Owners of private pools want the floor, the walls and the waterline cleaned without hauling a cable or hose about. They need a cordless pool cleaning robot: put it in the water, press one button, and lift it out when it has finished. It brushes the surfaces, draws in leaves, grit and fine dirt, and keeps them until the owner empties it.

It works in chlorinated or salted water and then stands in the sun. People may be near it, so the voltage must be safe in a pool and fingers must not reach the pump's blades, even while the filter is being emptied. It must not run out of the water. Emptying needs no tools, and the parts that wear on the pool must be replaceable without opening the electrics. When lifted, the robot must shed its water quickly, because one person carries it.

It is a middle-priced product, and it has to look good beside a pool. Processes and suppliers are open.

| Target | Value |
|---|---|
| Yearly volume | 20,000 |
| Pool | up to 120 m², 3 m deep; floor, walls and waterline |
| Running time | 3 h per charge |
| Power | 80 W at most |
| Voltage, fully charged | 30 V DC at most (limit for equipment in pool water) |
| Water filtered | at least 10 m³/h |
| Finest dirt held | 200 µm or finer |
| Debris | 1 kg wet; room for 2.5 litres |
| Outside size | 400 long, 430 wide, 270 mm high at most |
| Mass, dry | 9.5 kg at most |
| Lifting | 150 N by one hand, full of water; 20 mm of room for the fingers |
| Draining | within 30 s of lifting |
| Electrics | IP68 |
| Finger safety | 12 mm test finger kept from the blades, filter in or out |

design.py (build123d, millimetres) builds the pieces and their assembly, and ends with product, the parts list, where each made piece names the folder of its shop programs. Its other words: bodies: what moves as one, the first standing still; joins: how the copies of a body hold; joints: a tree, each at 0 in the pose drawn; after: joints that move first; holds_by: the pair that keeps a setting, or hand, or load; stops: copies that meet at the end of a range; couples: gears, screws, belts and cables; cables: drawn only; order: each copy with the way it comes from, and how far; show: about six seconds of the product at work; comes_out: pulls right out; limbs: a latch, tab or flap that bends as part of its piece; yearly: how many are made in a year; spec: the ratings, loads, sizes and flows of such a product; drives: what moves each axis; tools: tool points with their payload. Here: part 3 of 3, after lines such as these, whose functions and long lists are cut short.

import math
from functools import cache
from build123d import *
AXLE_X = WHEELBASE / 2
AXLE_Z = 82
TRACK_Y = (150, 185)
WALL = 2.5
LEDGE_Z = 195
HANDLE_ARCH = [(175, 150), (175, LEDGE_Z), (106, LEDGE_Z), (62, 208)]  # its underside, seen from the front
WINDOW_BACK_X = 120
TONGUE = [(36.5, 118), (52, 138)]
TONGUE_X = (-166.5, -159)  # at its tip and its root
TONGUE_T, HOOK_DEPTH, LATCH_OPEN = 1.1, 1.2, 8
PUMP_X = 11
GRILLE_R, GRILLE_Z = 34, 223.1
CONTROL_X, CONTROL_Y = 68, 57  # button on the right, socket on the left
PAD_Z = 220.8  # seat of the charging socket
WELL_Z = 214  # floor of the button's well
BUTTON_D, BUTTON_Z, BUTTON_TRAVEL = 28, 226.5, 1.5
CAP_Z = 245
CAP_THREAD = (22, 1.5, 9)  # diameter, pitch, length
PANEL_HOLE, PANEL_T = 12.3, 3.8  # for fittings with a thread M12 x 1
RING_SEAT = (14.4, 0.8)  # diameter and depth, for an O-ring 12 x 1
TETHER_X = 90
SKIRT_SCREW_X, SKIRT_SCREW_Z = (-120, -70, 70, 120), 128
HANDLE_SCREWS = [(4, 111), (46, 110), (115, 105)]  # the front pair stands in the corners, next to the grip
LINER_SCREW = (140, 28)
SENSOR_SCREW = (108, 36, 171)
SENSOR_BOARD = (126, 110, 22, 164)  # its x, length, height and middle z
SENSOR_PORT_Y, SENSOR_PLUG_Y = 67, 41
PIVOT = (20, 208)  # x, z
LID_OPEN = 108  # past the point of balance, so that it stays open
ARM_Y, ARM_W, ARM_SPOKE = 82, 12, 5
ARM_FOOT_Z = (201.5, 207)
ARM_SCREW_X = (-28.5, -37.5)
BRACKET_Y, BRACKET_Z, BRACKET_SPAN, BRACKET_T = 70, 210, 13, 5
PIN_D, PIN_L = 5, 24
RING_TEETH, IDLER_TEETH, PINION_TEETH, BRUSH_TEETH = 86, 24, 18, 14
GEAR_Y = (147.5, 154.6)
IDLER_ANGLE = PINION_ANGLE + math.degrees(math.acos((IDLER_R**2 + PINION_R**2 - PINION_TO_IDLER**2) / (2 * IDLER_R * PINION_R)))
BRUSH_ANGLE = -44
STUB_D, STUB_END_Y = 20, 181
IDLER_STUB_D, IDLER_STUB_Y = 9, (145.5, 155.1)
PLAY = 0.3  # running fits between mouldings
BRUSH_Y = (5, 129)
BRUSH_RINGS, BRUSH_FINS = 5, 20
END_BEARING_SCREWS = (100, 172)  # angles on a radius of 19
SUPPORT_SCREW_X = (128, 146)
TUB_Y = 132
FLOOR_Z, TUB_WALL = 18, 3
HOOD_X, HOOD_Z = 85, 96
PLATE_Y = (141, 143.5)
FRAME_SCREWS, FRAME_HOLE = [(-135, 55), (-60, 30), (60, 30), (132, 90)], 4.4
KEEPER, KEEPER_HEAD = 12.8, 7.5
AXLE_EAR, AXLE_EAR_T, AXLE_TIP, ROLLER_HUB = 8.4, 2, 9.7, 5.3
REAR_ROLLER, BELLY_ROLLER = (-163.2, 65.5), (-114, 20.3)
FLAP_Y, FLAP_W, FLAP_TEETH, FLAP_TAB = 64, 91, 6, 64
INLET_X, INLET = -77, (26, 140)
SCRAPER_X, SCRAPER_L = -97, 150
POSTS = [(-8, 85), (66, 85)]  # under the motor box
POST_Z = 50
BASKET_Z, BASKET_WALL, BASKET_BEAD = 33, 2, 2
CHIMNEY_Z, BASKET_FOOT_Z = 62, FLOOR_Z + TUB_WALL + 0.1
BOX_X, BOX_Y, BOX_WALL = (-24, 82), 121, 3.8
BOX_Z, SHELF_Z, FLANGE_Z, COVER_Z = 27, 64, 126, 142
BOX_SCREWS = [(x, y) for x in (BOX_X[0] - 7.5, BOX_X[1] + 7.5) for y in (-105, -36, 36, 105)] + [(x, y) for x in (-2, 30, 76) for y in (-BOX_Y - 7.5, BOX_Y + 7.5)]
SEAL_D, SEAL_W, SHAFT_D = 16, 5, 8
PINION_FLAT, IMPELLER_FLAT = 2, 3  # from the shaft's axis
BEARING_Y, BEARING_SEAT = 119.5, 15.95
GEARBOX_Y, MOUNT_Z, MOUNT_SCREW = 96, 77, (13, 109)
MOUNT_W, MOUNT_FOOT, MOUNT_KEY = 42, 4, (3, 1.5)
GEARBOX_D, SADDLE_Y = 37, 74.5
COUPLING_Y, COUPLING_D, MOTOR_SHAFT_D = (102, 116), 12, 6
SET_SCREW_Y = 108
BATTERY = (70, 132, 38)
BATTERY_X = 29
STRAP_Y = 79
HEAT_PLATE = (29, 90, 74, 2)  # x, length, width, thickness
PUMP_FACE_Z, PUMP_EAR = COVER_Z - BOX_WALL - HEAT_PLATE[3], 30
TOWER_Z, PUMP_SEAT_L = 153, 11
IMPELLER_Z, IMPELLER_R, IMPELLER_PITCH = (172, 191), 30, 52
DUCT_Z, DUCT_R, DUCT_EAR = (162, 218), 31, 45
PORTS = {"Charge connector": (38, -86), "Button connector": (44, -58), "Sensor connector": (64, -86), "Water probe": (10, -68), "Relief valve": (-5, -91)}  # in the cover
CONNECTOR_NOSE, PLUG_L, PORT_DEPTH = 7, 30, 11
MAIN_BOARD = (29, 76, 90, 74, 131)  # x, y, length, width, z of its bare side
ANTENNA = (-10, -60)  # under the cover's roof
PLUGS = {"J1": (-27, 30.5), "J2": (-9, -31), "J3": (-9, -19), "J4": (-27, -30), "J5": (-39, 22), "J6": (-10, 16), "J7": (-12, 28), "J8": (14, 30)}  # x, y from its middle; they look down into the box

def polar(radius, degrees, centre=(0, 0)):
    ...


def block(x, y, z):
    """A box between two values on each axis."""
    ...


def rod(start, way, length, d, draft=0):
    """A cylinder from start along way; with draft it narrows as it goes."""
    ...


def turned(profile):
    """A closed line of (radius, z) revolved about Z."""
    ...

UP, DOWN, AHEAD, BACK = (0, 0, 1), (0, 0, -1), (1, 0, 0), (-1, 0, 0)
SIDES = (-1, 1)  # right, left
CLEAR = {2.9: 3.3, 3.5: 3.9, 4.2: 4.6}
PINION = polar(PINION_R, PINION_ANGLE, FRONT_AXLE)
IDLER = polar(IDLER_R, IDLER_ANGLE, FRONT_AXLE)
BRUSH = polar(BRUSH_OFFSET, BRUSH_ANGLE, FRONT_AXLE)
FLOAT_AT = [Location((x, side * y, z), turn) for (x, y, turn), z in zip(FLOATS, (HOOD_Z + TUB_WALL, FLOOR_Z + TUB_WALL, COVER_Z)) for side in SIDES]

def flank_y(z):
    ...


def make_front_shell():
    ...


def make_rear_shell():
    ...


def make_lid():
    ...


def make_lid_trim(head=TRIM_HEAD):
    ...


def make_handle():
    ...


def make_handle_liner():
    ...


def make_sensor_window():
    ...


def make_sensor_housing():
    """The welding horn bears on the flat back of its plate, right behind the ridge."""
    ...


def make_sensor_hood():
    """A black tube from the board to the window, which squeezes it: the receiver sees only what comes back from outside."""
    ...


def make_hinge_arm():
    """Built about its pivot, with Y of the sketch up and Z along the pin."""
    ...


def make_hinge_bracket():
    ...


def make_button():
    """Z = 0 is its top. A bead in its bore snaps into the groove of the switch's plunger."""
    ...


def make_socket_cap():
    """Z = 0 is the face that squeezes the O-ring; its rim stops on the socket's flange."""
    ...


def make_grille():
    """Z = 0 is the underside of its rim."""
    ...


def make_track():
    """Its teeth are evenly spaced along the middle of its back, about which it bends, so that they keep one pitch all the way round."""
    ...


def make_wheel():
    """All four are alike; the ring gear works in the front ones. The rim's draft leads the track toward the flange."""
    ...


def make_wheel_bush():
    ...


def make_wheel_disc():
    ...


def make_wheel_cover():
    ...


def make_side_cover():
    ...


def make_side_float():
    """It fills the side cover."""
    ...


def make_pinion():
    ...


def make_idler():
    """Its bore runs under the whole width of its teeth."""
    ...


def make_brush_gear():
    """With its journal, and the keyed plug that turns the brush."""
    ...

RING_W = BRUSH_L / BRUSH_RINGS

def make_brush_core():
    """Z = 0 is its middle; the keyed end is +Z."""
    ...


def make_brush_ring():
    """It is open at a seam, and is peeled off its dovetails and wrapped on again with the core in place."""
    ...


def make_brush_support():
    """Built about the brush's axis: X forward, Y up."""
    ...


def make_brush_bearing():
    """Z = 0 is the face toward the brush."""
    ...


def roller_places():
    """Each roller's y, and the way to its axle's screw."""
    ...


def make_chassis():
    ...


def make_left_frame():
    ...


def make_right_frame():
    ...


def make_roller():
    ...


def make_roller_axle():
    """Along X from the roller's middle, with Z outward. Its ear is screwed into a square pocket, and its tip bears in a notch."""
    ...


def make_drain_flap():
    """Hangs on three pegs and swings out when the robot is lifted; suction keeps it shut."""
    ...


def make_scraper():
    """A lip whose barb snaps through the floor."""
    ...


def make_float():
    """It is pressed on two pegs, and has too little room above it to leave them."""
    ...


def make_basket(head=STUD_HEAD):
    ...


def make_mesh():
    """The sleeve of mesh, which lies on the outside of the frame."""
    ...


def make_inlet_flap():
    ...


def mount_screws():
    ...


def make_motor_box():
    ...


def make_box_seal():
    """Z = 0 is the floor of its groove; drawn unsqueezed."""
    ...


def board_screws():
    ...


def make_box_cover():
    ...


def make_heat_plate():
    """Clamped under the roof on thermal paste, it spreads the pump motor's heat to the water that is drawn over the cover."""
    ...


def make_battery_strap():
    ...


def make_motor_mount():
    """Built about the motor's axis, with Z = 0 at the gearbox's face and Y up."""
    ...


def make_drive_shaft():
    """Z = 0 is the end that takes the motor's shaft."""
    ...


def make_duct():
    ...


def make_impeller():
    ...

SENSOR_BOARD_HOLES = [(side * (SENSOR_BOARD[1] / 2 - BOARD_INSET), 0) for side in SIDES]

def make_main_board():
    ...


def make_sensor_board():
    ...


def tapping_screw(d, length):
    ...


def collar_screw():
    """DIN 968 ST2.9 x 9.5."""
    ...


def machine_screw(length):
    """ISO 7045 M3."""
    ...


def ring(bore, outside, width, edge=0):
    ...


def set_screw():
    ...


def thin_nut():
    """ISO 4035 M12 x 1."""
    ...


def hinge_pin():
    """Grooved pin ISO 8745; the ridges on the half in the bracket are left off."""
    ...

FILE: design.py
def o_ring(bore, cord):
    with BuildPart() as part:
        Torus((bore + cord) / 2, cord / 2)
    return part.part


def lip_seal():
    """8 x 16 x 5, seat to DIN 3760; the lip looks toward +Z."""
    with BuildPart() as seal:
        add(turned([(4.6, 0), (7.7, 0), (8.05, 0.4), (8.05, SEAL_W), (6.8, SEAL_W), (6.8, 1.3), (5.5, 1.3), (5.3, 4.4), (4.4, 4.4), (3.85, 3.5), (4.6, 1.8)]))
    return seal.part


def panel_fitting(head):
    """Fitted from inside, with its collar on an O-ring and a nut outside. Z = 0 is the outer face of the panel; head: the outline above its thread M12 x 1."""
    with BuildPart() as part:
        add(turned([(0, -PORT_DEPTH), (4.5, -PORT_DEPTH), (4.5, -PANEL_T - 3), (8, -PANEL_T - 3), (8, -PANEL_T), (6, -PANEL_T), (6, CONNECTOR_NOSE - 0.4), (5.6, CONNECTOR_NOSE), *head]))
    return part.part


def connector():
    """Its nose is M8 x 1, to IEC 61076-2-104."""
    return panel_fitting([(4, CONNECTOR_NOSE), (4, CONNECTOR_NOSE + 6), (0, CONNECTOR_NOSE + 6)])


def water_probe():
    with BuildPart() as probe:
        add(panel_fitting([(0, CONNECTOR_NOSE)]))
        add([rod((x, 0, CONNECTOR_NOSE), UP, 5, 2) for x in (-3, 3)])
    return probe.part


def relief_valve():
    return panel_fitting([(5, CONNECTOR_NOSE), (5, CONNECTOR_NOSE + 3), (4, CONNECTOR_NOSE + 4), (0, CONNECTOR_NOSE + 4)])


def lead_plug():
    """Z = 0 is its mouth. It is slim enough to pass the deck's holes and the panel nuts."""
    with BuildPart() as part:
        add(turned([(4, 0), (5, 0), (5, 10), (4.5, 10), (4.5, PLUG_L - 8), (3, PLUG_L), (0, PLUG_L), (0, 7), (4, 7)]))
    return part.part


def gearmotor():
    """Z = 0 is the gearbox's face."""
    with BuildPart() as motor:
        add(turned([(3.03, 3), (6, 3), (6, 0), (GEARBOX_D / 2, 0), (GEARBOX_D / 2, -24), (17.9, -24), (17.9, -73), (15, -74), (15, -80), (0, -80), (0, -12), (3.03, -12)]))
        with PolarLocations(14, 2):
            Cylinder(1.5, 12, mode=Mode.SUBTRACT)
    return motor.part


def gearmotor_shaft():
    with BuildPart() as shaft:
        add(rod((0, 0, -11.9), UP, 29.4, MOTOR_SHAFT_D - 0.03))
        add(block((2.5, 4), (-4, 4), (7, 18)), mode=Mode.SUBTRACT)
    return shaft.part


def pump_motor():
    """Z = 0 is the flange's face."""
    with BuildPart() as motor:
        with BuildSketch():
            SlotCenterToCenter(2 * PUMP_EAR, 11, rotation=90)
            with GridLocations(0, 2 * PUMP_EAR, 1, 2):
                Circle(CLEAR[3.5] / 2, mode=Mode.SUBTRACT)
        extrude(amount=-3)
        add(turned([(0, 2.5), (8.5, 2.5), (9, 2), (9, 0), (24, 0), (24, -54), (22, -56), (0, -56)]))
        add(rod((0, 0, 3), DOWN, 48, SHAFT_D + 0.06), mode=Mode.SUBTRACT)
    return motor.part


PUMP_SHAFT_END = IMPELLER_Z[1] - 3 - PUMP_FACE_Z


def pump_shaft():
    with BuildPart() as shaft:
        add(rod((0, 0, -44.9), UP, PUMP_SHAFT_END + 44.9, SHAFT_D))
        chamfer(shaft.edges().sort_by(Axis.Z)[-1], 0.8)
        add([block((IMPELLER_FLAT, 5), (-5, 5), (IMPELLER_Z[0] - PUMP_FACE_Z - 0.5, 70)), rod((0, 0, PUMP_SHAFT_END), DOWN, 10, 3)], mode=Mode.SUBTRACT)
    return shaft.part


def soft_block(size, radius):
    with BuildPart() as part:
        Box(*size, align=(Align.CENTER, Align.CENTER, Align.MIN))
        fillet(part.edges().filter_by(Axis.X), radius)
    return part.part


def charging_socket():
    """Z = 0 is the deck; M12 x 1 below, M22 x 1.5 for the cap above."""
    with BuildPart() as socket:
        add(turned([(0, -22), (4.5, -22), (4.5, -15), (6, -15), (6, 0), (14, 0), (14, 1.5), (11, 1.5), (11, 10.5), (6, 10.5), (6, 3), (0, 3)]))
        add([rod((0, y, 3), UP, 6, 1.6) for y in (-2.5, 2.5)])
    return socket.part


def switch_body():
    """Z = 0 is the panel; M12 x 1 below."""
    with BuildPart() as body:
        add(turned([(0, -22), (4.5, -22), (4.5, -14), (6, -14), (6, 0), (8, 0), (8, 2), (4.05, 2), (4.05, -3), (0, -3)]))
    return body.part


def switch_plunger():
    with BuildPart() as plunger:
        add(rod((0, 0, BUTTON_TRAVEL - 3), UP, BUTTON_Z - WELL_Z + 1 - BUTTON_TRAVEL, 8))
        chamfer(plunger.edges().sort_by(Axis.Z)[-1], 0.7)
        add(Pos(0, 0, BUTTON_Z - WELL_Z - 5.6) * ring(7, 9, 1.55), mode=Mode.SUBTRACT)
    return plunger.part


# ---------------------------------------------------------------- placing
def on_side(side, at, y, angle=0):
    """A piece whose Z points out of that side, at (x, z) and y; angle turns its X up from forward."""
    return Pos(at[0], side * y, at[1]) * Rot(-90 * side, 0, 0) * Rot(0, 0, -side * angle)


def head_at(point, way):
    """A screw whose head bears at point, and stands out along way."""
    return Location(Plane(Vector(*point), z_dir=way))


def in_ring(teeth, angle):
    """How a gear that stands at that angle in the wheel's ring is turned to mesh with it."""
    return angle * (1 - RING_TEETH / teeth)


IDLER_TURN, BRUSH_TURN = in_ring(IDLER_TEETH, IDLER_ANGLE), in_ring(BRUSH_TEETH, BRUSH_ANGLE) + 360 / BRUSH_TEETH
TO_PINION = math.degrees(math.atan2(PINION[1] - IDLER[1], PINION[0] - IDLER[0]))
PINION_MESH = TO_PINION + 180 + ((TO_PINION - IDLER_TURN) * IDLER_TEETH + 180) / PINION_TEETH
PINION_TURN = 80 + (PINION_MESH - 80) % (360 / PINION_TEETH)  # its flat and the set screw look up
WHEELS = [(side, (x, AXLE_Z)) for side in SIDES for x in (AXLE_X, -AXLE_X)]
ROLLER_AT = [(x, y, z) for x, z in (REAR_ROLLER, BELLY_ROLLER) for y, _ in roller_places()]
AXLE_AT = [Location(Plane((x, y, z), x_dir=(0, way, 0), z_dir=out)) for (x, z), out in ((REAR_ROLLER, BACK), (BELLY_ROLLER, DOWN)) for y, way in roller_places()]
PACK_Z = BOX_Z + BOX_WALL
PORT_AT = {name: Pos(x, y, COVER_Z) for name, (x, y) in PORTS.items()}
SENSOR_PORT = (WINDOW_BACK_X - PANEL_T, SENSOR_PORT_Y, SENSOR_BOARD[3])
SENSOR_PORT_AT = head_at(SENSOR_PORT, BACK)

if __name__ == "__main__":
    track, wheel, bush, disc, wheel_cover, side_cover = make_track(), make_wheel(), make_wheel_bush(), make_wheel_disc(), make_wheel_cover(), make_side_cover()
    pinion, idler, brush_gear, drive_shaft, mount = make_pinion(), make_idler(), make_brush_gear(), make_drive_shaft(), make_motor_mount()
    core, brush_ring, brush_bearing, side_float = make_brush_core(), make_brush_ring(), make_brush_bearing(), make_side_float()
    roller, roller_axle, drain_flap, foam, arm, bracket = make_roller(), make_roller_axle(), make_drain_flap(), make_float(), make_hinge_arm(), make_hinge_bracket()
    motor, motor_shaft, seal, port, port_plug, nut, pin, grub = gearmotor(), gearmotor_shaft(), lip_seal(), connector(), lead_plug(), thin_nut(), hinge_pin(), set_screw()
    outer_ring, inner_ring, washer, keeper, port_seal = ring(11, 16, 5, 0.3), ring(8, 10.6, 5), ring(4.3, 12, 1), collar_screw(), o_ring(12, 1)
    st29x9, st29x13, st35x9, st35x13, st42x13, m3x8 = tapping_screw(2.9, 9.5), tapping_screw(2.9, 13), tapping_screw(3.5, 9.5), tapping_screw(3.5, 13), tapping_screw(4.2, 13), machine_screw(8)
    assembly = Compound(children=[
        Location() * make_chassis(),  # Chassis-1
        Location() * make_right_frame(),  # Right frame-1
        Location() * make_left_frame(),  # Left frame-1
        Location() * make_front_shell(),  # Front shell-1
        Location() * make_rear_shell(),  # Rear shell-1
        Location() * make_handle(),  # Handle-1
        Location() * make_handle_liner(),  # Handle liner-1
        Location() * make_lid(),  # Lid-1
        Location() * make_lid_trim(),  # Lid trim-1
        *[Pos(PIVOT[0], side * ARM_Y, PIVOT[1]) * Rot(90, 0, 0) * arm for side in SIDES],  # Hinge arm
        *[Pos(PIVOT[0], side * BRACKET_Y, PIVOT[1]) * bracket for side in SIDES],  # Hinge bracket
        *[on_side(side, PIVOT, ARM_Y + ARM_W / 2 + 0.5 - PIN_L) * pin for side in SIDES],  # Hinge pin
        Location() * make_sensor_window(),  # Sensor window-1
        Location() * make_sensor_housing(),  # Sensor housing-1
        Location(Plane((SENSOR_BOARD[0], 0, SENSOR_BOARD[3]), x_dir=(0, 1, 0), z_dir=AHEAD)) * make_sensor_board(),  # Sensor board-1
        Location() * make_sensor_hood(),  # Sensor hood-1
        Pos(PUMP_X, 0, GRILLE_Z) * make_grille(),  # Grille-1
        Pos(CONTROL_X, -CONTROL_Y, BUTTON_Z) * make_button(),  # Button-1
        Pos(CONTROL_X, -CONTROL_Y, WELL_Z) * switch_body(),  # Switch-1
        Pos(CONTROL_X, -CONTROL_Y, WELL_Z) * switch_plunger(),  # Switch plunger-1
        Pos(CONTROL_X, CONTROL_Y, PAD_Z) * charging_socket(),  # Charging socket-1
        Pos(CONTROL_X, CONTROL_Y, PAD_Z + 2.1) * o_ring(22, 1.5),  # Cap seal-1
        Pos(CONTROL_X, CONTROL_Y, PAD_Z + 2.7) * make_socket_cap(),  # Socket cap-1
        *[Pos(CONTROL_X, y, z - 6) * nut for y, z in ((-CONTROL_Y, WELL_Z - WALL), (CONTROL_Y, PAD_Z - 4))],  # Panel nut
        *[at * nut for at in (*PORT_AT.values(), SENSOR_PORT_AT)],  # Panel nut
        *[on_side(side, (0, AXLE_Z), TRACK_Y[0]) * track for side in SIDES],  # Track
        *[on_side(side, at, TRACK_Y[0]) * wheel for side, at in WHEELS],  # Wheel
        *[on_side(side, at, TRACK_Y[0]) * bush for side, at in WHEELS],  # Wheel bush
        *[on_side(side, at, STUB_END_Y) * disc for side, at in WHEELS],  # Wheel disc
        *[on_side(side, at, TRACK_Y[0], -90) * wheel_cover for side, at in WHEELS],  # Wheel cover
        *[on_side(side, (0, AXLE_Z), TRACK_Y[0], 90 + 90 * side) * side_cover for side in SIDES],  # Side cover
        *[on_side(side, (0, AXLE_Z), TRACK_Y[0]) * side_float for side in SIDES],  # Side float
        *[on_side(side, PINION, TRACK_Y[0], PINION_TURN) * pinion for side in SIDES],  # Pinion
        *[on_side(side, IDLER, TRACK_Y[0], IDLER_TURN) * idler for side in SIDES],  # Idler gear
        *[on_side(side, BRUSH, TRACK_Y[0], BRUSH_TURN) * brush_gear for side in SIDES],  # Brush gear
        *[on_side(side, BRUSH, sum(BRUSH_Y) / 2, BRUSH_TURN) * core for side in SIDES],  # Brush core
        *[on_side(side, BRUSH, BRUSH_Y[0] + (k + 0.5) * RING_W, BRUSH_TURN) * brush_ring for side in SIDES for k in range(BRUSH_RINGS)],  # Brush ring
        *[on_side(side, BRUSH, BRUSH_Y[1] + PLAY, sum(END_BEARING_SCREWS) / 2) * brush_bearing for side in SIDES],  # Brush bearing
        on_side(-1, BRUSH, 0) * make_brush_support(),  # Brush support-1
        *[Pos(*at) * Rot(90, 0, 0) * roller for at in ROLLER_AT],  # Roller
        *[at * roller_axle for at in AXLE_AT],  # Roller axle
        *[Pos(0, side * FLAP_Y, 0) * drain_flap for side in SIDES],  # Drain flap
        Pos(SCRAPER_X, 0, 0) * Rot(90, 0, 0) * make_scraper(),  # Scraper-1
        *[at * foam for at in FLOAT_AT],  # Float
        Location() * make_basket(),  # Basket-1
        Location() * make_mesh(),  # Filter mesh-1
        Pos(INLET_X, 0, CHIMNEY_Z) * make_inlet_flap(),  # Inlet flap-1
        Location() * make_motor_box(),  # Motor box-1
        Pos(0, 0, FLANGE_Z - 2.2) * make_box_seal(),  # Box seal-1
        Location() * make_box_cover(),  # Box cover-1
        Pos(BATTERY_X, 0, PACK_Z) * soft_block(BATTERY, 9),  # Battery pack-1
        Pos(BATTERY_X, 0, PACK_Z + BATTERY[2]) * make_battery_strap(),  # Battery strap-1
        Pos(0, -94, SHELF_Z + BOX_WALL) * soft_block((30, 36, 9), 4),  # Desiccant bag-1
        *[on_side(side, PINION, GEARBOX_Y) * motor for side in SIDES],  # Gearmotor
        *[on_side(side, PINION, GEARBOX_Y, PINION_TURN) * motor_shaft for side in SIDES],  # Gearmotor shaft
        *[on_side(side, PINION, GEARBOX_Y, 90 + 90 * side) * mount for side in SIDES],  # Motor mount
        *[on_side(side, PINION, COUPLING_Y[0], PINION_TURN) * drive_shaft for side in SIDES],  # Drive shaft
        *[on_side(side, polar(5.5, PINION_TURN, PINION), SET_SCREW_Y, PINION_TURN) * Rot(0, 90, 0) * grub for side in SIDES],  # Set screw
        *[on_side(side, PINION, BEARING_Y) * outer_ring for side in SIDES],  # Bearing outer ring
        *[on_side(side, PINION, BEARING_Y) * inner_ring for side in SIDES],  # Bearing inner ring
        *[on_side(side, PINION, BEARING_Y + 6 + k * SEAL_W) * seal for side in SIDES for k in range(2)],  # Shaft seal
        *[Pos(PUMP_X, 0, TOWER_Z - PUMP_SEAT_L + k * SEAL_W) * seal for k in range(2)],  # Shaft seal
        Pos(HEAT_PLATE[0], 0, PUMP_FACE_Z) * make_heat_plate(),  # Heat plate-1
        Pos(PUMP_X, 0, PUMP_FACE_Z) * pump_motor(),  # Pump motor-1
        Pos(PUMP_X, 0, PUMP_FACE_Z) * pump_shaft(),  # Pump shaft-1
        Pos(PUMP_X, 0, 0) * make_impeller(),  # Impeller-1
        Pos(PUMP_X, 0, 0) * make_duct(),  # Duct-1
        Pos(*MAIN_BOARD[:2], MAIN_BOARD[4]) * Rot(180, 0, 0) * make_main_board(),  # Main board-1
        PORT_AT["Charge connector"] * port,  # Charge connector-1
        PORT_AT["Button connector"] * port,  # Button connector-1
        *[at * port for at in (PORT_AT["Sensor connector"], SENSOR_PORT_AT)],  # Sensor connector
        PORT_AT["Water probe"] * water_probe(),  # Water probe-1
        PORT_AT["Relief valve"] * relief_valve(),  # Relief valve-1
        *[at * Pos(0, 0, RING_SEAT[1] / 2 - PANEL_T) * port_seal for at in (*PORT_AT.values(), SENSOR_PORT_AT)],  # Port seal
        PORT_AT["Charge connector"] * Pos(0, 0, CONNECTOR_NOSE) * port_plug,  # Charge plug-1
        PORT_AT["Button connector"] * Pos(0, 0, CONNECTOR_NOSE) * port_plug,  # Button plug-1
        *[at * Pos(0, 0, CONNECTOR_NOSE) * port_plug for at in (PORT_AT["Sensor connector"], SENSOR_PORT_AT)],  # Sensor plug
        Pos(*ANTENNA, COVER_Z - BOX_WALL - 1) * soft_block((10, 40, 1), 0.3),  # Antenna-1
        *[on_side(side, at, STUB_END_Y + 3) * st42x13 for side, at in WHEELS],  # Wheel screw
        *[on_side(side, IDLER, IDLER_STUB_Y[1]) * washer for side in SIDES],  # Idler washer
        *[on_side(side, IDLER, IDLER_STUB_Y[1] + 1) * st35x9 for side in SIDES],  # Idler screw
        *[on_side(side, at, PLATE_Y[1]) * st35x13 for side in SIDES for at in FRAME_SCREWS],  # Frame screw
        *[on_side(side, (x, SKIRT_SCREW_Z), flank_y(SKIRT_SCREW_Z)) * st35x9 for side in SIDES for x in SKIRT_SCREW_X],  # Shell screw
        *[on_side(side, polar(19, angle, BRUSH), PLATE_Y[1]) * st29x9 for side in SIDES for angle in END_BEARING_SCREWS],  # Bearing screw
        *[Pos(x, 0, HOOD_Z + TUB_WALL) * st29x13 for x in SUPPORT_SCREW_X],  # Support screw
        *[at * Pos(KEEPER, 0, AXLE_EAR_T / 2) * keeper for at in AXLE_AT],  # Roller screw
        *[head_at((x, side * y, POST_Z - TUB_WALL), DOWN) * st35x13 for side in SIDES for x, y in POSTS],  # Post screw
        *[Pos(x, y, FLANGE_Z + 4) * st35x13 for x, y in BOX_SCREWS],  # Flange screw
        *[Pos(x, y, MOUNT_Z + MOUNT_FOOT + 0.03) * st35x13 for x, y in mount_screws()],  # Mount screw
        *[on_side(side, (PINION[0] + dx, PINION[1]), GEARBOX_Y + 3) * m3x8 for side in SIDES for dx in (-14, 14)],  # Gearbox screw
        *[Pos(BATTERY_X, side * STRAP_Y, PACK_Z + BATTERY[2] + 3) * st29x9 for side in SIDES],  # Strap screw
        *[head_at((PUMP_X, side * PUMP_EAR, PUMP_FACE_Z - 3), DOWN) * st35x13 for side in SIDES],  # Pump screw
        *[Pos(PUMP_X, side * DUCT_EAR, DUCT_Z[0] + 3) * st35x13 for side in SIDES],  # Duct screw
        Pos(PUMP_X, 0, IMPELLER_Z[1]) * m3x8,  # Impeller screw-1
        *[head_at((x, y, MAIN_BOARD[4] - 1.6), DOWN) * st29x9 for x, y in board_screws()],  # Board screw
        *[head_at((SENSOR_BOARD[0] + 1.6, y, SENSOR_BOARD[3]), AHEAD) * st29x9 for y, _ in SENSOR_BOARD_HOLES],  # Board screw
        *[head_at((SENSOR_SCREW[0], side * SENSOR_SCREW[1], SENSOR_SCREW[2] - 3), DOWN) * st29x13 for side in SIDES],  # Sensor screw
        *[head_at((x, side * y, LEDGE_Z - WALL), DOWN) * st35x13 for side in SIDES for x, y in HANDLE_SCREWS],  # Handle screw
        *[head_at((LINER_SCREW[0], side * LINER_SCREW[1], HANDLE_ARCH[-1][1] + 2.6), DOWN) * st29x9 for side in SIDES],  # Liner screw
        *[head_at((x, side * ARM_Y, ARM_FOOT_Z[0]), DOWN) * st29x13 for side in SIDES for x in ARM_SCREW_X],  # Arm screw
        *[head_at((PIVOT[0] + dx, side * BRACKET_Y, BRACKET_Z - BRACKET_T), DOWN) * st29x13 for side in SIDES for dx in (-BRACKET_SPAN, BRACKET_SPAN)],  # Bracket screw
    ])


# ---------------------------------------------------------------- the product
def copies(name, last, first=1):
    return [f"{name}-{k}" for k in range(first, last + 1)]


def of_side(name, side, each=1):
    """The copies of a piece on one side; the right side's come first."""
    return copies(name, each * (2 if side > 0 else 1), 1 + each * (side > 0))


def one(name, side):
    return of_side(name, side)[0]


def made(name, material, finish, **more):
    return name, {"folder": name.lower().replace(" ", "_"), "material": material, "finish": finish, **more}


def thread(male, d, pitch, start, end):
    return {"male": male, "d": d, "pitch": pitch, "from": list(start), "to": list(end)}


def put(names, way=None, travel=40, **more):
    return {"put": [names] if isinstance(names, str) else names, **({"from": list(way), "travel": travel} if way else {}), **more}


def hinge(name, at, y, **more):
    return {"name": name, "type": "hinge", "on": "frame", "moves": name, "at": [at[0], y, at[1]], "axis": [0, 1, 0], **more}


def cable(d, finish, *points):
    return {"d": d, "finish": finish, "through": [["frame", list(at), list(way)] for at, way in points]}


HAND = {-1: "right", 1: "left"}
LEFT, RIGHT, LANE_Z = (0, 1, 0), (0, -1, 0), 120
WHEEL_NAMES = [f"{HAND[side]} {'front' if at[0] > 0 else 'rear'} wheel" for side, at in WHEELS]
FRAMES = {-1: "Right frame-1", 1: "Left frame-1"}
BLUE, BLACK, GREY, PALE, WHITE = "#12418c plastic", "#1b1c1f plastic", "#78838b plastic", "#c9cfd0 plastic", "#eceeee plastic"
GEARMOTOR = "geared DC motor 24 V 10 W, 37 mm, 56:1, 0.6 N m at 107 rpm, with Hall sensor"
PUMP_MOTOR = "brushless motor 24 V 50 W, 2600 rpm, 48 mm, with built-in commutation, two ball bearings and a hardened, ground shaft"
SWITCH = "push switch IP68 M12, momentary, 36 V 2 A, potted with its lead, plunger grooved for a cap"
POLES = {"Charge": 4, "Button": 3, "Sensor": 6}  # no plug fits another lead's connector
FITTINGS = [f"{name}-1" for name in PORTS]
PORT_THREAD = thread(True, 12, 1, (0, 0, -PANEL_T), (0, 0, CONNECTOR_NOSE))
SCREWS = {
    "TAPPING 4.2x13": ["Wheel screw"],
    "TAPPING 3.5x13": ["Frame screw", "Post screw", "Flange screw", "Mount screw", "Pump screw", "Duct screw", "Handle screw"],
    "TAPPING 3.5x9.5": ["Idler screw", "Shell screw"],
    "TAPPING 2.9x13": ["Support screw", "Sensor screw", "Arm screw", "Bracket screw"],
    "TAPPING 2.9x9.5": ["Bearing screw", "Strap screw", "Board screw", "Liner screw"],
    "ISO7045 M3x8": ["Gearbox screw", "Impeller screw"],  # these and the set screws go in with thread lock
    "ISO4026 M3x3": ["Set screw"],
    "ISO4035 M12x1": ["Panel nut"],
    "BEARING 688": ["Bearing outer ring", "Bearing inner ring"],
}


def plug(name):
    """The last two points of a lead: the mouth of its plug, and the board."""
    x, y = (a + b for a, b in zip(MAIN_BOARD, PLUGS[name]))
    return ((x, y, LANE_Z), UP), ((x, y, MAIN_BOARD[4] - 1.6), UP)


def pigtail(port, name, lane):
    """A lead from a fitting in the cover, along its lane over the track motors, and up into its plug."""
    (x, y), (mouth, _) = PORTS[port], plug(name)[0]
    return cable(2.4, "black rubber", ((x, y, COVER_Z - PORT_DEPTH), DOWN), ((x, y + 12, LANE_Z - 1), LEFT), ((lane, -20, LANE_Z - 1), LEFT), ((lane, mouth[1] - 30, LANE_Z - 1), LEFT),
                 ((mouth[0] + 13, mouth[1], LANE_Z - 13), BACK), *plug(name))

def into_plug(port):
    """The end of a lead at its plug on the cover."""
    return (*PORTS[port], COVER_Z + CONNECTOR_NOSE + PLUG_L), DOWN


def side_steps(side):
    out, hand = (0, side, 0), HAND[side]
    return {
        "shaft": [
            {"group": f"{hand} shaft", "steps": [put(one("Drive shaft", side)), put([one("Bearing outer ring", side), one("Bearing inner ring", side)], out, 40)]},
            put(f"@{hand} shaft", out, 40),  # pressed in by the outer ring; the seals follow over a fitting sleeve
            *(put(name, out, 35) for name in of_side("Shaft seal", side, 2)),
        ],
        "motor": [
            {"group": f"{hand} motor", "steps": [put([one("Gearmotor", side), one("Gearmotor shaft", side)]), put(one("Motor mount", side), out, 25), put(of_side("Gearbox screw", side, 2), out, 12)]},
            put(f"@{hand} motor", path=[[0, -side * 14, 0], [0, 0, 70]]),
            put(one("Set screw", side), (math.cos(math.radians(PINION_TURN)), 0, math.sin(math.radians(PINION_TURN))), 50),
        ],
        "brush": [
            {"group": f"{hand} brush", "steps": [put(one("Brush core", side)), *(put(of_side("Brush ring", side, BRUSH_RINGS)[k], (0, side if k >= 2 else -side, 0), 90) for k in (2, 3, 4, 1, 0))]},
            put(f"@{hand} brush", out, 20),
        ],
        "frame": [
            {"group": f"{hand} side", "steps": [put(FRAMES[side]), put(one("Brush bearing", side), (0, -side, 0), 20), put(of_side("Bearing screw", side, 2), out, 15)]},
            put(f"@{hand} side", out, 40),
            put(of_side("Frame screw", side, 4), out, 20),
        ],
        "hinge": [
            {"group": f"{hand} hinge", "steps": [put(one("Hinge bracket", side)), put(one("Hinge pin", side), out, 20), put(one("Hinge arm", side), out, 15)]},
            put(f"@{hand} hinge", DOWN, 70),
        ],
        "wheels": [
            put(of_side("Shell screw", side, 4), out, 20),
            put(one("Pinion", side), out, 20),
            *(put(one(name, side), out, 20) for name in ("Idler gear", "Idler washer", "Idler screw")),
            put(one("Brush gear", side), out, 50),
            *(step for k, name in enumerate(WHEEL_NAMES, 1) if WHEELS[k - 1][0] == side for step in (
                {"group": f"{name} with bush", "steps": [put(f"Wheel-{k}"), put(f"Wheel bush-{k}", (0, -side, 0), 30)]},
                put(f"@{name} with bush", out, 50))),
            put(of_side("Wheel disc", side, 2), out, 25),
            put(of_side("Wheel screw", side, 2), out, 30),
            put(one("Track", side), out, 50),
            put(of_side("Wheel cover", side, 2), out, 20),
            put(one("Side float", side), out, 50),
            put(one("Side cover", side), out, 45),
        ],
    }


def both(stage):
    return [step for side in SIDES for step in side_steps(side)[stage]]


product = {
    "name": "Cordless tracked pool cleaning robot",
    "yearly": 20000,
    "pieces": {
        **dict([
            made("Chassis", "ABS", BLACK), made("Right frame", "PBT-GF30", BLACK), made("Left frame", "PBT-GF30", BLACK),
            made("Front shell", "ASA", BLUE), made("Rear shell", "ASA", BLUE), made("Handle", "ASA", BLUE), made("Handle liner", "ASA", BLUE),
            made("Lid", "PC", "#1c2336 plastic"), made("Lid trim", "ASA", "#c6ccd0 paint", set=True), made("Hinge arm", "PBT-GF30", PALE), made("Hinge bracket", "acetal (POM)", PALE),
            made("Sensor window", "PC", "#141618 plastic"), made("Sensor housing", "PC", BLACK), made("Sensor hood", "rubber EPDM", "black rubber"),
            made("Grille", "ASA", BLACK), made("Button", "TPE", PALE), made("Socket cap", "PC", "clear", threads=[thread(False, *CAP_THREAD[:2], (0, 0, 0), (0, 0, CAP_THREAD[2]))]),
            made("Track", "TPU", "#c5cbcb rubber"), made("Wheel", "acetal (POM)", BLACK), made("Wheel bush", "acetal (POM)", WHITE), made("Wheel disc", "acetal (POM)", WHITE),
            made("Wheel cover", "ASA", GREY), made("Side cover", "ASA", GREY),
            made("Pinion", "acetal (POM)", WHITE), made("Idler gear", "acetal (POM)", WHITE), made("Brush gear", "acetal (POM)", WHITE),
            made("Brush core", "ABS", BLACK), made("Brush ring", "TPE", "#101113 rubber"),
            made("Brush bearing", "acetal (POM)", PALE), made("Brush support", "acetal (POM)", PALE),
            made("Roller", "acetal (POM)", BLACK), made("Roller axle", "PA6", BLACK), made("Drain flap", "rubber EPDM", "#24262b rubber"), made("Scraper", "rubber EPDM", "#24262b rubber"),
            made("Float", "foam", "black foam"), made("Side float", "foam", "grey foam"),  # rigid, closed-cell foam
            made("Basket", "PP", WHITE, set=True), made("Inlet flap", "silicone", "#d8dcdc rubber"),
            made("Motor box", "PBT-GF30", BLACK), made("Box seal", "rubber EPDM", "black rubber"), made("Box cover", "PBT-GF30", BLACK), made("Heat plate", "aluminium 5052-H32", "aluminium"),
            made("Battery strap", "PBT-GF30", BLACK), made("Motor mount", "PBT-GF30", BLACK), made("Drive shaft", "stainless steel 316", "stainless steel", threads=[thread(False, 3, 0.5, (COUPLING_D / 2, 0, SET_SCREW_Y - COUPLING_Y[0]), (MOTOR_SHAFT_D / 2, 0, SET_SCREW_Y - COUPLING_Y[0]))]),
            made("Impeller", "PBT-GF30", BLACK), made("Duct", "ABS", BLACK), made("Main board", "FR4", "green"), made("Sensor board", "FR4", "green"),
        ]),
        **{name: {"bought": size, "material": "stainless steel 316", "finish": "stainless steel"} for size, names in SCREWS.items() for name in names},
        "Roller screw": {"bought": "tapping screw with collar DIN 968 ST2.9x9.5", "material": "stainless steel 316", "finish": "stainless steel", "grams": 0.8, "threads": [thread(True, 2.9, -1.1, (0, 0, 0), (0, 0, -9.5))]},
        "Idler washer": {"bought": "large washer ISO 7093, 4.3 x 12 x 1", "material": "stainless steel 316", "finish": "stainless steel", "grams": 0.8},
        "Gearmotor": {"bought": GEARMOTOR, "finish": "zinc steel", "grams": 324, "threads": [thread(False, 3, 0.5, (x, 0, 0), (x, 0, -6)) for x in (-14, 14)]},
        "Gearmotor shaft": {"bought": GEARMOTOR, "finish": "stainless steel", "grams": 6},
        "Pump motor": {"bought": PUMP_MOTOR, "finish": "black paint", "grams": 470},
        "Pump shaft": {"bought": PUMP_MOTOR, "finish": "stainless steel", "material": "stainless steel 420", "grams": 40, "threads": [thread(False, 3, 0.5, (0, 0, PUMP_SHAFT_END), (0, 0, PUMP_SHAFT_END - 10))]},
        "Battery pack": {"bought": "lithium-ion battery pack 25.2 V 6400 mAh, 7S2P 18650, foam-wrapped, with protection board, fuse and thermistor", "finish": "#2a6fd0 plastic", "grams": 740},
        "Shaft seal": {"bought": "radial shaft seal 8x16x5 FKM for pressures to 3 bar, with dust lip and stainless spring, packed with grease", "material": "rubber FKM", "finish": "brown rubber", "grams": 2},
        **{f"{name} connector": {"bought": f"panel connector M8 IP68, {poles} poles, rear-mounted M12x1, with lead and plug", "material": "stainless steel 316", "finish": "stainless steel", "grams": 14, "threads": [PORT_THREAD, thread(True, 8, 1, (0, 0, CONNECTOR_NOSE), (0, 0, CONNECTOR_NOSE + 6))]} for name, poles in POLES.items()},
        **{f"{name} plug": {"bought": f"cable plug M8 IP68, {poles} poles, moulded on its lead", "material": "PA6", "finish": BLACK, "grams": 8, "threads": [thread(False, 8, 1, (0, 0, 0), (0, 0, 7))]} for name, poles in POLES.items()},
        "Water probe": {"bought": "water sensor with two stainless electrodes, IP68, rear-mounted M12x1, with lead and plug", "material": "PA6", "finish": BLACK, "grams": 6, "threads": [PORT_THREAD]},
        "Relief valve": {"bought": "pressure relief valve for battery housings, opens at 0.3 bar, IP68, rear-mounted M12x1", "material": "PA6", "finish": BLACK, "grams": 3, "threads": [PORT_THREAD]},
        "Port seal": {"bought": "ORING 12x1", "material": "rubber EPDM", "finish": "black rubber"},
        "Hinge pin": {"bought": "grooved pin ISO 8745 5x24, knurled on half its length", "material": "stainless steel 316", "finish": "stainless steel", "grams": 3.7},
        "Antenna": {"bought": "self-adhesive antenna 2.4 GHz, 40 x 10, with coaxial lead and U.FL plug", "finish": BLACK, "grams": 1},
        "Cap seal": {"bought": "ORING 22x1.5", "material": "rubber EPDM", "finish": "black rubber"},
        "Charging socket": {"bought": "charging socket IP68, 2 poles, 30 V 5 A, potted with its lead", "material": "PA6", "finish": WHITE, "grams": 14, "threads": [thread(True, 12, 1, (0, 0, 0), (0, 0, -15)), thread(True, *CAP_THREAD[:2], (0, 0, 2.7), (0, 0, 10.5))]},
        "Switch": {"bought": SWITCH, "material": "stainless steel 316", "finish": "stainless steel", "grams": 12, "threads": [thread(True, 12, 1, (0, 0, 0), (0, 0, -14))]},
        "Switch plunger": {"bought": SWITCH, "material": "stainless steel 316", "finish": "stainless steel", "grams": 3},
        "Filter mesh": {"bought": "woven filter mesh sleeve, 180 micron", "material": "PP", "finish": "#a9b4ba plastic", "grams": 9},
        "Desiccant bag": {"bought": "silica gel bag 10 g", "finish": "#c9a56b plastic", "grams": 10},
    },
    "bodies": {
        "frame": ["Chassis-1"],
        **{name: [f"Wheel-{k}", f"Wheel bush-{k}", f"Wheel cover-{k}"] for k, name in enumerate(WHEEL_NAMES, 1)},
        **{f"{HAND[side]} pinion": [one(name, side) for name in ("Pinion", "Drive shaft", "Gearmotor shaft", "Set screw", "Bearing inner ring")] for side in SIDES},
        **{f"{HAND[side]} idler": [one("Idler gear", side)] for side in SIDES},
        **{f"{HAND[side]} brush": [one("Brush core", side), one("Brush gear", side), *of_side("Brush ring", side, BRUSH_RINGS)] for side in SIDES},
        "impeller": ["Impeller-1", "Pump shaft-1", "Impeller screw-1"],
        "lid": ["Lid-1", "Lid trim-1", *copies("Hinge arm", 2), *copies("Arm screw", 4)],
        "button": ["Button-1", "Switch plunger-1"],
        "basket": ["Basket-1", "Filter mesh-1", "Inlet flap-1"],
        **{f"roller {k}": [f"Roller-{k}"] for k in range(1, 9)},
    },
    "joins": [
        *([f"Wheel bush-{k}", f"Wheel-{k}", "press"] for k in range(1, 5)),
        *([f"Wheel cover-{k}", f"Wheel-{k}", "snap"] for k in range(1, 5)),
        *([one(a, side), one(b, side), "press"] for side in SIDES for a, b in (("Pinion", "Drive shaft"), ("Bearing inner ring", "Drive shaft"), ("Brush gear", "Brush core"), ("Hinge pin", "Hinge bracket"))),
        *([name, one("Brush core", side), "press"] for side in SIDES for name in of_side("Brush ring", side, BRUSH_RINGS)),
        *([name, "Motor box-1", "press"] for name in copies("Bearing outer ring", 2) + copies("Shaft seal", 4)),
        *([name, "Box cover-1", "press"] for name in copies("Shaft seal", 6, 5)),
        *([name, "Chassis-1", "snap"] for name in copies("Drain flap", 2) + ["Scraper-1"]),
        *([name, "Chassis-1" if k < 4 else "Box cover-1", "press"] for k, name in enumerate(copies("Float", 6))),
        *([one(name, side), FRAMES[side], how] for side in SIDES for name, how in (("Side float", "press"), ("Side cover", "snap"))),
        ["Lid trim-1", "Lid-1", "stake"], ["Grille-1", "Duct-1", "snap"], ["Button-1", "Switch plunger-1", "snap"], ["Basket-1", "Inlet flap-1", "stake"],
        ["Sensor window-1", "Sensor housing-1", "weld"], ["Desiccant bag-1", "Motor box-1", "glue"], ["Antenna-1", "Box cover-1", "glue"], ["Sensor hood-1", "Sensor board-1", "glue"],
        ["Filter mesh-1", "Basket-1", "weld"],
    ],
    "joints": [
        *(hinge(name, at, side * (TRACK_Y[0] + 10)) for name, (side, at) in zip(WHEEL_NAMES, WHEELS)),
        *(hinge(f"{HAND[side]} {name}", at, side * y) for side in SIDES for name, at, y in (("pinion", PINION, BEARING_Y + 2.5), ("idler", IDLER, sum(GEAR_Y) / 2), ("brush", BRUSH, TUB_Y))),
        {"name": "impeller", "type": "hinge", "on": "frame", "moves": "impeller", "at": [PUMP_X, 0, PUMP_FACE_Z], "axis": [0, 0, 1]},
        hinge("lid", PIVOT, 0, range=[0, LID_OPEN], after={"latch": LATCH_OPEN}, holds_by="hand"),
        {"name": "button", "type": "slide", "on": "frame", "moves": "button", "at": [CONTROL_X, -CONTROL_Y, WELL_Z], "axis": [0, 0, -1], "range": [0, BUTTON_TRAVEL], "holds_by": ["Switch plunger-1", "Switch-1"]},
        {"name": "basket", "type": "slide", "on": "frame", "moves": "basket", "at": [INLET_X, 0, BASKET_Z], "axis": [0, 0, 1], "range": [0, 130], "comes_out": True, "holds_by": "hand", "after": {"latch": LATCH_OPEN, "lid": LID_OPEN}},  # in use the lid holds it down
        *(hinge(f"roller {k}", (x, z), y) for k, (x, y, z) in enumerate(ROLLER_AT, 1)),
    ],
    "limbs": [  # the drain flaps bend likewise, when the robot is lifted out
        {"name": "latch", "of": "Lid-1", "box": [[-172, -54, 112], [-155, 54, 134]], "at": [TONGUE_X[1], 0, TONGUE[1][1]], "axis": [0, 1, 0], "range": [0, LATCH_OPEN]},
        {"name": "inlet flap", "of": "Inlet flap-1", "box": [[-20, -80, -1], [INLET[0] / 2 - 5, 80, 2]], "at": [INLET_X + INLET[0] / 2 - 5, 0, CHIMNEY_Z + 1], "axis": [0, 1, 0], "range": [0, 70]},
    ],
    "stops": [
        {"joint": "lid", "at": 0, "between": ["Lid-1", "Rear shell-1"]},
        {"joint": "lid", "at": LID_OPEN, "between": ["Hinge arm-1", "Front shell-1"]},
        {"joint": "button", "at": BUTTON_TRAVEL, "between": ["Switch plunger-1", "Switch-1"]},
        {"joint": "basket", "at": 0, "between": ["Basket-1", "Chassis-1"]},
    ],
    "couples": [couple for side, front, rear in ((-1, 1, 2), (1, 3, 4)) for couple in (
        {"follows": f"{HAND[side]} idler", "drive": f"{HAND[side]} front wheel", "ratio": RING_TEETH / IDLER_TEETH, "between": [one("Idler gear", side), f"Wheel-{front}"]},
        {"follows": f"{HAND[side]} pinion", "drive": f"{HAND[side]} idler", "ratio": -IDLER_TEETH / PINION_TEETH, "between": [one("Pinion", side), one("Idler gear", side)]},
        {"follows": f"{HAND[side]} brush", "drive": f"{HAND[side]} front wheel", "ratio": RING_TEETH / BRUSH_TEETH, "between": [one("Brush gear", side), f"Wheel-{front}"]},
        {"follows": f"{HAND[side]} rear wheel", "drive": f"{HAND[side]} front wheel", "between": [f"Wheel-{front}", f"Wheel-{rear}"], "belt": one("Track", side)})],
    "drives": [
        *({"joint": f"{HAND[side]} front wheel", "by": [one("Gearmotor", side), one("Gearmotor shaft", side)], "rated": 2.0, "peak": 4.0, "speed": 132} for side in SIDES),
        {"joint": "impeller", "by": ["Pump motor-1", "Pump shaft-1"], "rated": 0.18, "peak": 0.35, "speed": 15600},
    ],
    "tools": [{"on": "Basket-1", "at": [INLET_X, 0, CHIMNEY_Z], "payload_kg": 1}],
    # Supply: the pack gives 25.2 V (29.4 V full) through J1, a 5 A fuse and the main switch, a MOSFET; behind it a converter makes 3.3 V, 1 A.
    #   In a cycle: pump 1.3 A (0.095 N m at 80 %), tracks 2 x 0.25 A, boards 0.05 A; 1.85 A or 47 W, so nine tenths of 6.4 Ah last 3.1 h. The controller holds peaks to 80 W.
    #   Of this, 6.5 W leave the pump motor through the heat plate (20 K over the water), and 8.5 W warm the air in the box by 11 K.
    #   Right and left gearmotor, 0.6 A at rated torque, limited to 1.1 A, which spares the gears: an H-bridge with a shunt each, J2 and J3; their Hall sensors share those leads, on 3.3 V.
    #   Pump motor, 2.4 A at rated torque, 3.5 A at the start: a MOSFET with a shunt and its amplifier, J4, with speed command and tacho.
    #   Charging socket, 29.4 V 3 A: charge connector, J5, through a MOSFET that conducts only with the pack at 0 to 45 C, and a diode with a bleeder, so that the wet pins are dead.
    #   A resistor across that MOSFET revives a pack whose protection has opened, and starts the controller.
    #   Button: button connector, J6; a push-button chip opens the main switch without the controller, and so cuts all drives. Switched off, the robot takes some tens of microamperes.
    #   Infrared sensor and lamps, 3.3 V 0.1 A behind a resettable fuse: sensor connectors, J7. Water probe, J8: the drives run only under water.
    #   The leads of pack and track motors lie in loops, so that they are plugged with the cover held 100 above the box; the three outer leads likewise, with the top laid beside the robot.
    "cables": [
        cable(4, "red rubber", ((-1, 48, PACK_Z + BATTERY[2]), UP), ((-8, 62, 82), (-0.4, 1, 0)), ((-12, 82, 80), LEFT), ((6, 100, 80), AHEAD), ((24, 82, 84), RIGHT), ((6, 64, 89), BACK), ((-12, 82, 95), (0, 1, 0.3)), *plug("J1")),
        cable(3, "black rubber", ((PINION[0] - 15, -19, PINION[1]), BACK), ((27, -33, 90), RIGHT), ((24, -62, 86), RIGHT), ((5, -81, 85), BACK), ((-15, -62, 86), LEFT), ((-16.4, 0, 97), LEFT), ((1, 33, 102), (0.8, 0.6, 0)), *plug("J2")),
        cable(3, "black rubber", ((PINION[0] - 15, 19, PINION[1]), BACK), ((29, 32, 88), LEFT), ((19, 44, 80), (-1, 0, -0.3)), ((10, 30, 75), RIGHT), ((12, -34, 75), RIGHT), ((1, -46, 75), BACK), ((-10, -34, 75), LEFT),
              ((-10, 22, 75), LEFT), ((-3, 42, 92), (0.4, 0.6, 0.7)), *plug("J3")),
        cable(4, "blue rubber", ((2, 22.2, 94), LEFT), *plug("J4")),
        pigtail("Charge connector", "J5", 42), pigtail("Button connector", "J6", 50), pigtail("Sensor connector", "J7", 62), pigtail("Water probe", "J8", 70),
        cable(4, "red rubber", ((CONTROL_X, CONTROL_Y, PAD_Z - 22), DOWN), ((66, 73, 183), LEFT), ((63, 83, 182), LEFT), ((60, 99, 166), DOWN), ((57, 83, 150), RIGHT), ((56, 20, 150), RIGHT),
              ((58, -50, 153), RIGHT), ((58, -69, 175), UP), ((48, -77.5, 192), (-1, -0.85, 0)), into_plug("Charge connector")),
        cable(4, "black rubber", ((CONTROL_X, -CONTROL_Y, WELL_Z - 22), DOWN), ((73, -41, 176), (0.3, 1, 0)), ((80, -8, 176), LEFT), ((82, 22, 176), LEFT), ((81, 36, 190), UP),
              ((76, 22, 204), (-0.3, -1, 0)), ((54, -22, 200), (-0.4, -1, -0.1)), ((46, -44, 194), (-0.25, -1, -0.25)), into_plug("Button connector")),
        cable(4, "grey rubber", ((SENSOR_PORT[0] - CONNECTOR_NOSE - PLUG_L, *SENSOR_PORT[1:]), BACK), ((64, 52, 162), RIGHT), ((68, 14, 156), RIGHT), ((86, -34, 153), (0.2, -1, 0)), ((90, -66, 155), RIGHT),
              ((91, -83, 176), UP), ((77.5, -85, 192.5), BACK), into_plug("Sensor connector")),
        cable(2.4, "black rubber", ((SENSOR_PORT[0] + PORT_DEPTH, *SENSOR_PORT[1:]), AHEAD), ((143, (SENSOR_PORT_Y + SENSOR_PLUG_Y) / 2, SENSOR_BOARD[3]), RIGHT), ((SENSOR_BOARD[0] + 1.6, SENSOR_PLUG_Y, SENSOR_BOARD[3]), BACK)),
        cable(1.1, "black rubber", ((ANTENNA[0], ANTENNA[1] + 14, COVER_Z - BOX_WALL - 1), DOWN), ((-13, -36, 127), LEFT), ((-16.5, 0, 124), LEFT), ((4, 35, 123), AHEAD), ((34, 36, 123), AHEAD),
              ((52, 54, 123), LEFT), ((52, 80, 122.5), LEFT), ((52, 86, 126.5), UP)),
        cable(1.8, "clear", ((CONTROL_X + 11, CONTROL_Y, CAP_Z - 3), AHEAD), ((TETHER_X + 5, CONTROL_Y, 229), DOWN), ((TETHER_X, CONTROL_Y, 215), DOWN), ((TETHER_X, CONTROL_Y, 205), DOWN)),  # the cap's tether
    ],
    "order": [
        put("Chassis-1"),
        *(step for k, out in enumerate([BACK] * 4 + [DOWN] * 4, 1) for step in (
            {"group": f"roller {k} on its axle", "steps": [put(f"Roller axle-{k}"), put(f"Roller-{k}", (0, -roller_places()[(k - 1) % 4][1], 0), 20)]},
            put(f"@roller {k} on its axle", out, 20), put(f"Roller screw-{k}", out, 15))),
        put(copies("Drain flap", 2), BACK, 30), put("Scraper-1", DOWN, 10),
        {"group": "motor unit", "steps": [
            put("Motor box-1"), *both("shaft"),
            put("Battery pack-1", UP, 110), put("Battery strap-1", UP, 70), put(copies("Strap screw", 2), UP, 70), put("Desiccant bag-1", UP, 70),
            *both("motor"), put(copies("Mount screw", 4), UP, 70), put("Box seal-1", UP, 10),
            {"group": "box top", "steps": [
                put("Box cover-1"), put("Heat plate-1", DOWN, 20),
                put(["Pump motor-1", "Pump shaft-1"], DOWN, 70), put(copies("Pump screw", 2), DOWN, 70), put("Shaft seal-5", UP, 50), put("Shaft seal-6", UP, 50),
                put("Main board-1", DOWN, 70), put(copies("Board screw", 4), DOWN, 20), put("Antenna-1", DOWN, 20),
                put(copies("Port seal", 5), DOWN, 20), put(FITTINGS, DOWN, 35), put(copies("Panel nut", 7, 3), UP, 20)]},
            put("@box top", UP, 100), put(copies("Flange screw", len(BOX_SCREWS)), UP, 30),
            put("Impeller-1", UP, 25), put("Impeller screw-1", UP, 15), put("Duct-1", UP, 55), put(copies("Duct screw", 2), UP, 75), put(copies("Float", 6, 5), UP, 30)]},
        put(copies("Float", 4, 3), UP, 90), put("@motor unit", UP, 110), put(copies("Post screw", 4), DOWN, 50),
        {"group": "brush set", "steps": [put("Brush support-1"), *both("brush")]},
        put("@brush set", DOWN, 100), put(copies("Support screw", 2), UP, 30), put(copies("Float", 2), UP, 30),
        *both("frame"),
        put("Rear shell-1", UP, 150),
        {"group": "filter", "steps": [put("Basket-1"), put("Filter mesh-1", DOWN, 170), put("Inlet flap-1", UP, 160)]},
        put("@filter", UP, 200),
        {"group": "top", "steps": [
            put("Front shell-1"),
            {"group": "grip", "steps": [put("Handle-1"), put("Handle liner-1", DOWN, 20), put(copies("Liner screw", 2), DOWN, 15)]},
            put("@grip", UP, 40), put(copies("Handle screw", 6), DOWN, 100),
            {"group": "sensor", "steps": [
                put("Sensor housing-1"), put("Port seal-6", AHEAD, 10), put("Sensor connector-2", AHEAD, 25), put("Panel nut-8", BACK, 20),
                put("Sensor board-1", AHEAD, 15), put(copies("Board screw", 6, 5), AHEAD, 15), put("Sensor hood-1", AHEAD, 15), put("Sensor window-1", AHEAD, 40)]},
            put("@sensor", AHEAD, 90), put(copies("Sensor screw", 2), DOWN, 90), put("Sensor plug-2", BACK, 15),
            put(["Switch-1", "Switch plunger-1"], UP, 35), put("Charging socket-1", UP, 30), put(copies("Panel nut", 2), DOWN, 25),
            put("Button-1", UP, 15), put("Cap seal-1", UP, 15), put("Socket cap-1", UP, 15),
            *both("hinge"), put(copies("Bracket screw", 4), DOWN, 110),
            {"group": "lid with trim", "steps": [put("Lid-1"), put("Lid trim-1", UP, 15)]},
            put("@lid with trim", UP, 110), put(copies("Arm screw", 4), DOWN, 100)]},
        put(["Charge plug-1", "Button plug-1", "Sensor plug-1"], UP, 15),
        put("@top", UP, 140), put("Grille-1", UP, 30),
        *both("wheels"),
    ],
    "show": [
        {"move": {"button": BUTTON_TRAVEL}, "seconds": 0.3},
        {"move": {"button": 0}, "light": True, "seconds": 0.3},
        {"move": {"right front wheel": 200, "left front wheel": 200, "impeller": 2160, "inlet flap": 60}, "seconds": 2, "steady": True},
        {"move": {"right front wheel": 320, "left front wheel": 80, "impeller": 3600}, "seconds": 1.2, "steady": True},
        {"move": {"latch": LATCH_OPEN, "inlet flap": 0}, "seconds": 0.2},
        {"move": {"lid": LID_OPEN}, "seconds": 1},
        {"move": {"basket": 110}, "seconds": 1},
    ],
    "spec": {
        "size": [360, 378, 245], "grams": 8300, "volts": 25.2, "watts": 80, "run_hours": 3,
        "ip": 68,  # of the motor box and the sensor housing; the hull floods
        "flows": [{"of": "water", "bar": 0.05, "in": [INLET_X, 0, FLOOR_Z + 3], "out": [PUMP_X + 14, 0, DUCT_Z[1] - 10], "open": {"inlet flap": 70}, "bore": 20}],
        "loads": [{"on": "Handle-1", "newtons": 150, "way": [0, 0, 1], "at": [LINER_SCREW[0], 0, HANDLE_ARCH[-1][1] + 12]}],  # lifted out full of water
    },
}
